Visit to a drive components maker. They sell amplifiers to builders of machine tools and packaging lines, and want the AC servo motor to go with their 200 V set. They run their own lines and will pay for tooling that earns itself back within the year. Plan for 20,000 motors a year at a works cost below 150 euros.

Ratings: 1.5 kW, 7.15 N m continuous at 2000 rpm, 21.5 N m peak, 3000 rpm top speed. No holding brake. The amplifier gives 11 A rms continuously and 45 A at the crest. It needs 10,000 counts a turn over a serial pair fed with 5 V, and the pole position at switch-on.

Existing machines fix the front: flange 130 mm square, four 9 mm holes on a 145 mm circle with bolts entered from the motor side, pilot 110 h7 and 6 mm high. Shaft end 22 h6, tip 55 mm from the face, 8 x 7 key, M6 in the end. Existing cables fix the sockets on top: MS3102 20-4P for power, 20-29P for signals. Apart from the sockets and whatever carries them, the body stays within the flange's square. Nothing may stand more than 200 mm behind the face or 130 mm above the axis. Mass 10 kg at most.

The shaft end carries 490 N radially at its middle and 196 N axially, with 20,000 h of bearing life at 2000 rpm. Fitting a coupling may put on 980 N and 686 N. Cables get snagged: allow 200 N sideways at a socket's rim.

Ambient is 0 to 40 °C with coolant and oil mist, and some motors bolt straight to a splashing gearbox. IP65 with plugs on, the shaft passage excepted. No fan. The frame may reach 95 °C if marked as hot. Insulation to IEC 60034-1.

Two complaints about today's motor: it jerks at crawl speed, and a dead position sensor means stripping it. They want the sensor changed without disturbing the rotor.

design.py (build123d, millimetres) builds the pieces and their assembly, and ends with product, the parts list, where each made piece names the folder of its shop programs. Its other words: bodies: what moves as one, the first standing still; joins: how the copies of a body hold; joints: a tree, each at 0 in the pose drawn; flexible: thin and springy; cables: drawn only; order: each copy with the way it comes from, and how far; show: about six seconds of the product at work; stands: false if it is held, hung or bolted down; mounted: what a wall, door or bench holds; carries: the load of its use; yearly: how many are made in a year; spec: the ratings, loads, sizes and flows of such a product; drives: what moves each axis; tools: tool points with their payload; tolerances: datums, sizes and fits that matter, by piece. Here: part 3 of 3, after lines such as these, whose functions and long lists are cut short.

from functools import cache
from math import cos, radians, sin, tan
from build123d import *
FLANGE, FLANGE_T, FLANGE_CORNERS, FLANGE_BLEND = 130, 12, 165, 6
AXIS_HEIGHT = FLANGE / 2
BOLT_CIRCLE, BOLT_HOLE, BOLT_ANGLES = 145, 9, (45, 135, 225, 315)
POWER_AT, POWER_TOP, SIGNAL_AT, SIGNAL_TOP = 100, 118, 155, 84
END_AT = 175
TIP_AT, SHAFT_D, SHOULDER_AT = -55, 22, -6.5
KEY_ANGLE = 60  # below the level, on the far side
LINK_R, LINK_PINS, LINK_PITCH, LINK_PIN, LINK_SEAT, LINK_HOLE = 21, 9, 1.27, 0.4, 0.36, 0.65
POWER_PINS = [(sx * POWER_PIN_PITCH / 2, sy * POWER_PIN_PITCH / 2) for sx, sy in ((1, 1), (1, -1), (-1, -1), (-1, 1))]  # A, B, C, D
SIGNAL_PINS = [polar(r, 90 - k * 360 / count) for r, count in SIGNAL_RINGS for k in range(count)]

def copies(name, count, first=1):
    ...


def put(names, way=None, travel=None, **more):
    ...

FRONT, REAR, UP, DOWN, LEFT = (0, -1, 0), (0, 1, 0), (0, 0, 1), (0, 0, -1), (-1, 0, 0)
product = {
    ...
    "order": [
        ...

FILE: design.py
        {"group": "front end", "steps": [put("Front flange-1"), put("Front O-ring-1", in_place="opened"), put("Wave washer-1", REAR, 25)]},
        {"group": "detector", "steps": [put("Detector board-1"), put(["Link spacer-1", *copies("Link pin", LINK_PINS)], REAR, 5)]},
        {"group": "main board", "steps": [put("Main board-1"), put("Lead socket-1", REAR, 8)]},
        {"group": "encoder", "steps": [
            put("Encoder base-1"), put(["Encoder bearing inner-2", "Encoder bearing outer-2"], FRONT, 15), put("Encoder hub-1", REAR, 20),
            put(["Encoder spacer-1", "Encoder wave washer-1"], FRONT, 10), put(["Encoder bearing inner-1", "Encoder bearing outer-1"], FRONT, 10),
            # The disc goes on pattern down and is turned in these bearings under a microscope, centred within 0.003 and bonded by ultraviolet light;
            # the detector is then moved under its tracks, within 0.02, and screwed tight
            put("@detector", REAR, 10), put("Encoder disc-1", REAR, 20), put(copies("Detector screw", 2), REAR, 10),
            put("Emitter holder-1", REAR, 20), put("Emitter-1", REAR, 10), put("@main board", REAR, 10), put(copies("Board screw", 3), REAR, 20),
            put("Encoder spring-1", FRONT, 12), put(copies("Foot screw", 2), FRONT, 10)]},
        {"group": "cover", "steps": [
            put("Encoder cover-1"), put("Pad gasket-2", UP, 5), put(["Signal receptacle-1", *copies("Signal contact", len(SIGNAL_PINS))], UP, 20), put(copies("Pad screw", 4), UP, 12)]},
        {"group": "pedestal", "steps": [put("Pedestal-1"), put(copies("Dowel", 2, 3), DOWN, 10), put("Pedestal gasket-1", DOWN, 8)]},
        put("Housing-1"), put(copies("Stator pin", 2), UP, 10), put("@stator", REAR, 115), put("Stator pin-3", UP, 10), put("Dowel-1", FRONT, 10), put("Dowel-2", REAR, 10),
        put("@front end", FRONT, 25), put(copies("Tie screw", 4), FRONT, 25),
        # Against the magnets' side pull the rotor goes in between the centres of a guide fixture, the front one reaching through the flange,
        # until its front bearing and the bracket's spigot have entered their seats
        put("@rotor", REAR, 185), put(copies("Tie screw", 4, 5), REAR, 20), put("Oil seal-1", FRONT, 65),
        # The power receptacle is wired on the bench, and its plug and earth terminal are passed through the pad gasket and the pedestal
        put("Phase plug-1", UP, 25), put("Earth terminal-1", UP, 5), put("Earth washer-1", UP, 5), put("Earth screw-1", UP, 10), put("@pedestal", UP, 15), put("Pad gasket-1", UP, 5),
        put(["Power receptacle-1", *copies("Power contact", len(POWER_PINS))], UP, 20), put(copies("Pedestal screw", 4), UP, 45),
        # The encoder is clamped with its index near a pole, then turned in its wings' slots until the two agree
        put("@encoder", REAR, 20), put("Hub screw-1", REAR, 30), put(copies("Wing screw", 2), REAR, 35),
        put("Cover gasket-1", REAR, 40), put("Lead plug-1", UP, 8), put("@cover", REAR, 45), put(copies("Cover screw", 4), REAR, 55),
        *[put(name, (cos(radians(KEY_ANGLE)), 0, -sin(radians(KEY_ANGLE))), travel) for name, travel in (("Key-1", 10), ("Key screw-1", 15))],
        put("Rating plate-1", UP, 5), put(["Caution label-1", "Heat label-1"], LEFT, 5),
    ],
    "show": [{"move": {"shaft": 90}, "seconds": 0.8}, {"move": {"shaft": 180}, "seconds": 0.8},
             {"move": {"shaft": 1260}, "seconds": 3, "steady": True}, {"move": {"shaft": 1080}, "seconds": 1.4}],
    "carries": [{"on": ["Shaft-1"], "newtons": 490}],
    "stands": False,
    "mounted": ["Front flange-1"],
    "spec": {
        "size": [FLANGE, END_AT - TIP_AT, AXIS_HEIGHT + POWER_TOP], "grams": 8500, "volts": 200, "watts": 1500, "ip": 65,  # IP65 with both plugs mated, the shaft passage excepted
        "mates": [["Front flange-1", f"PCD {BOLT_CIRCLE}"], ["Shaft-1", "M6"]],
        "loads": [{"on": "Shaft-1", "newtons": 490, "way": list(DOWN), "at": [0, (TIP_AT + SHOULDER_AT) / 2, AXIS_HEIGHT]},
                  {"on": "Shaft-1", "newtons": 196, "way": list(REAR), "at": [0, TIP_AT, AXIS_HEIGHT]},
                  {"joint": "shaft", "newton_metres": 21.5}],
    },
}
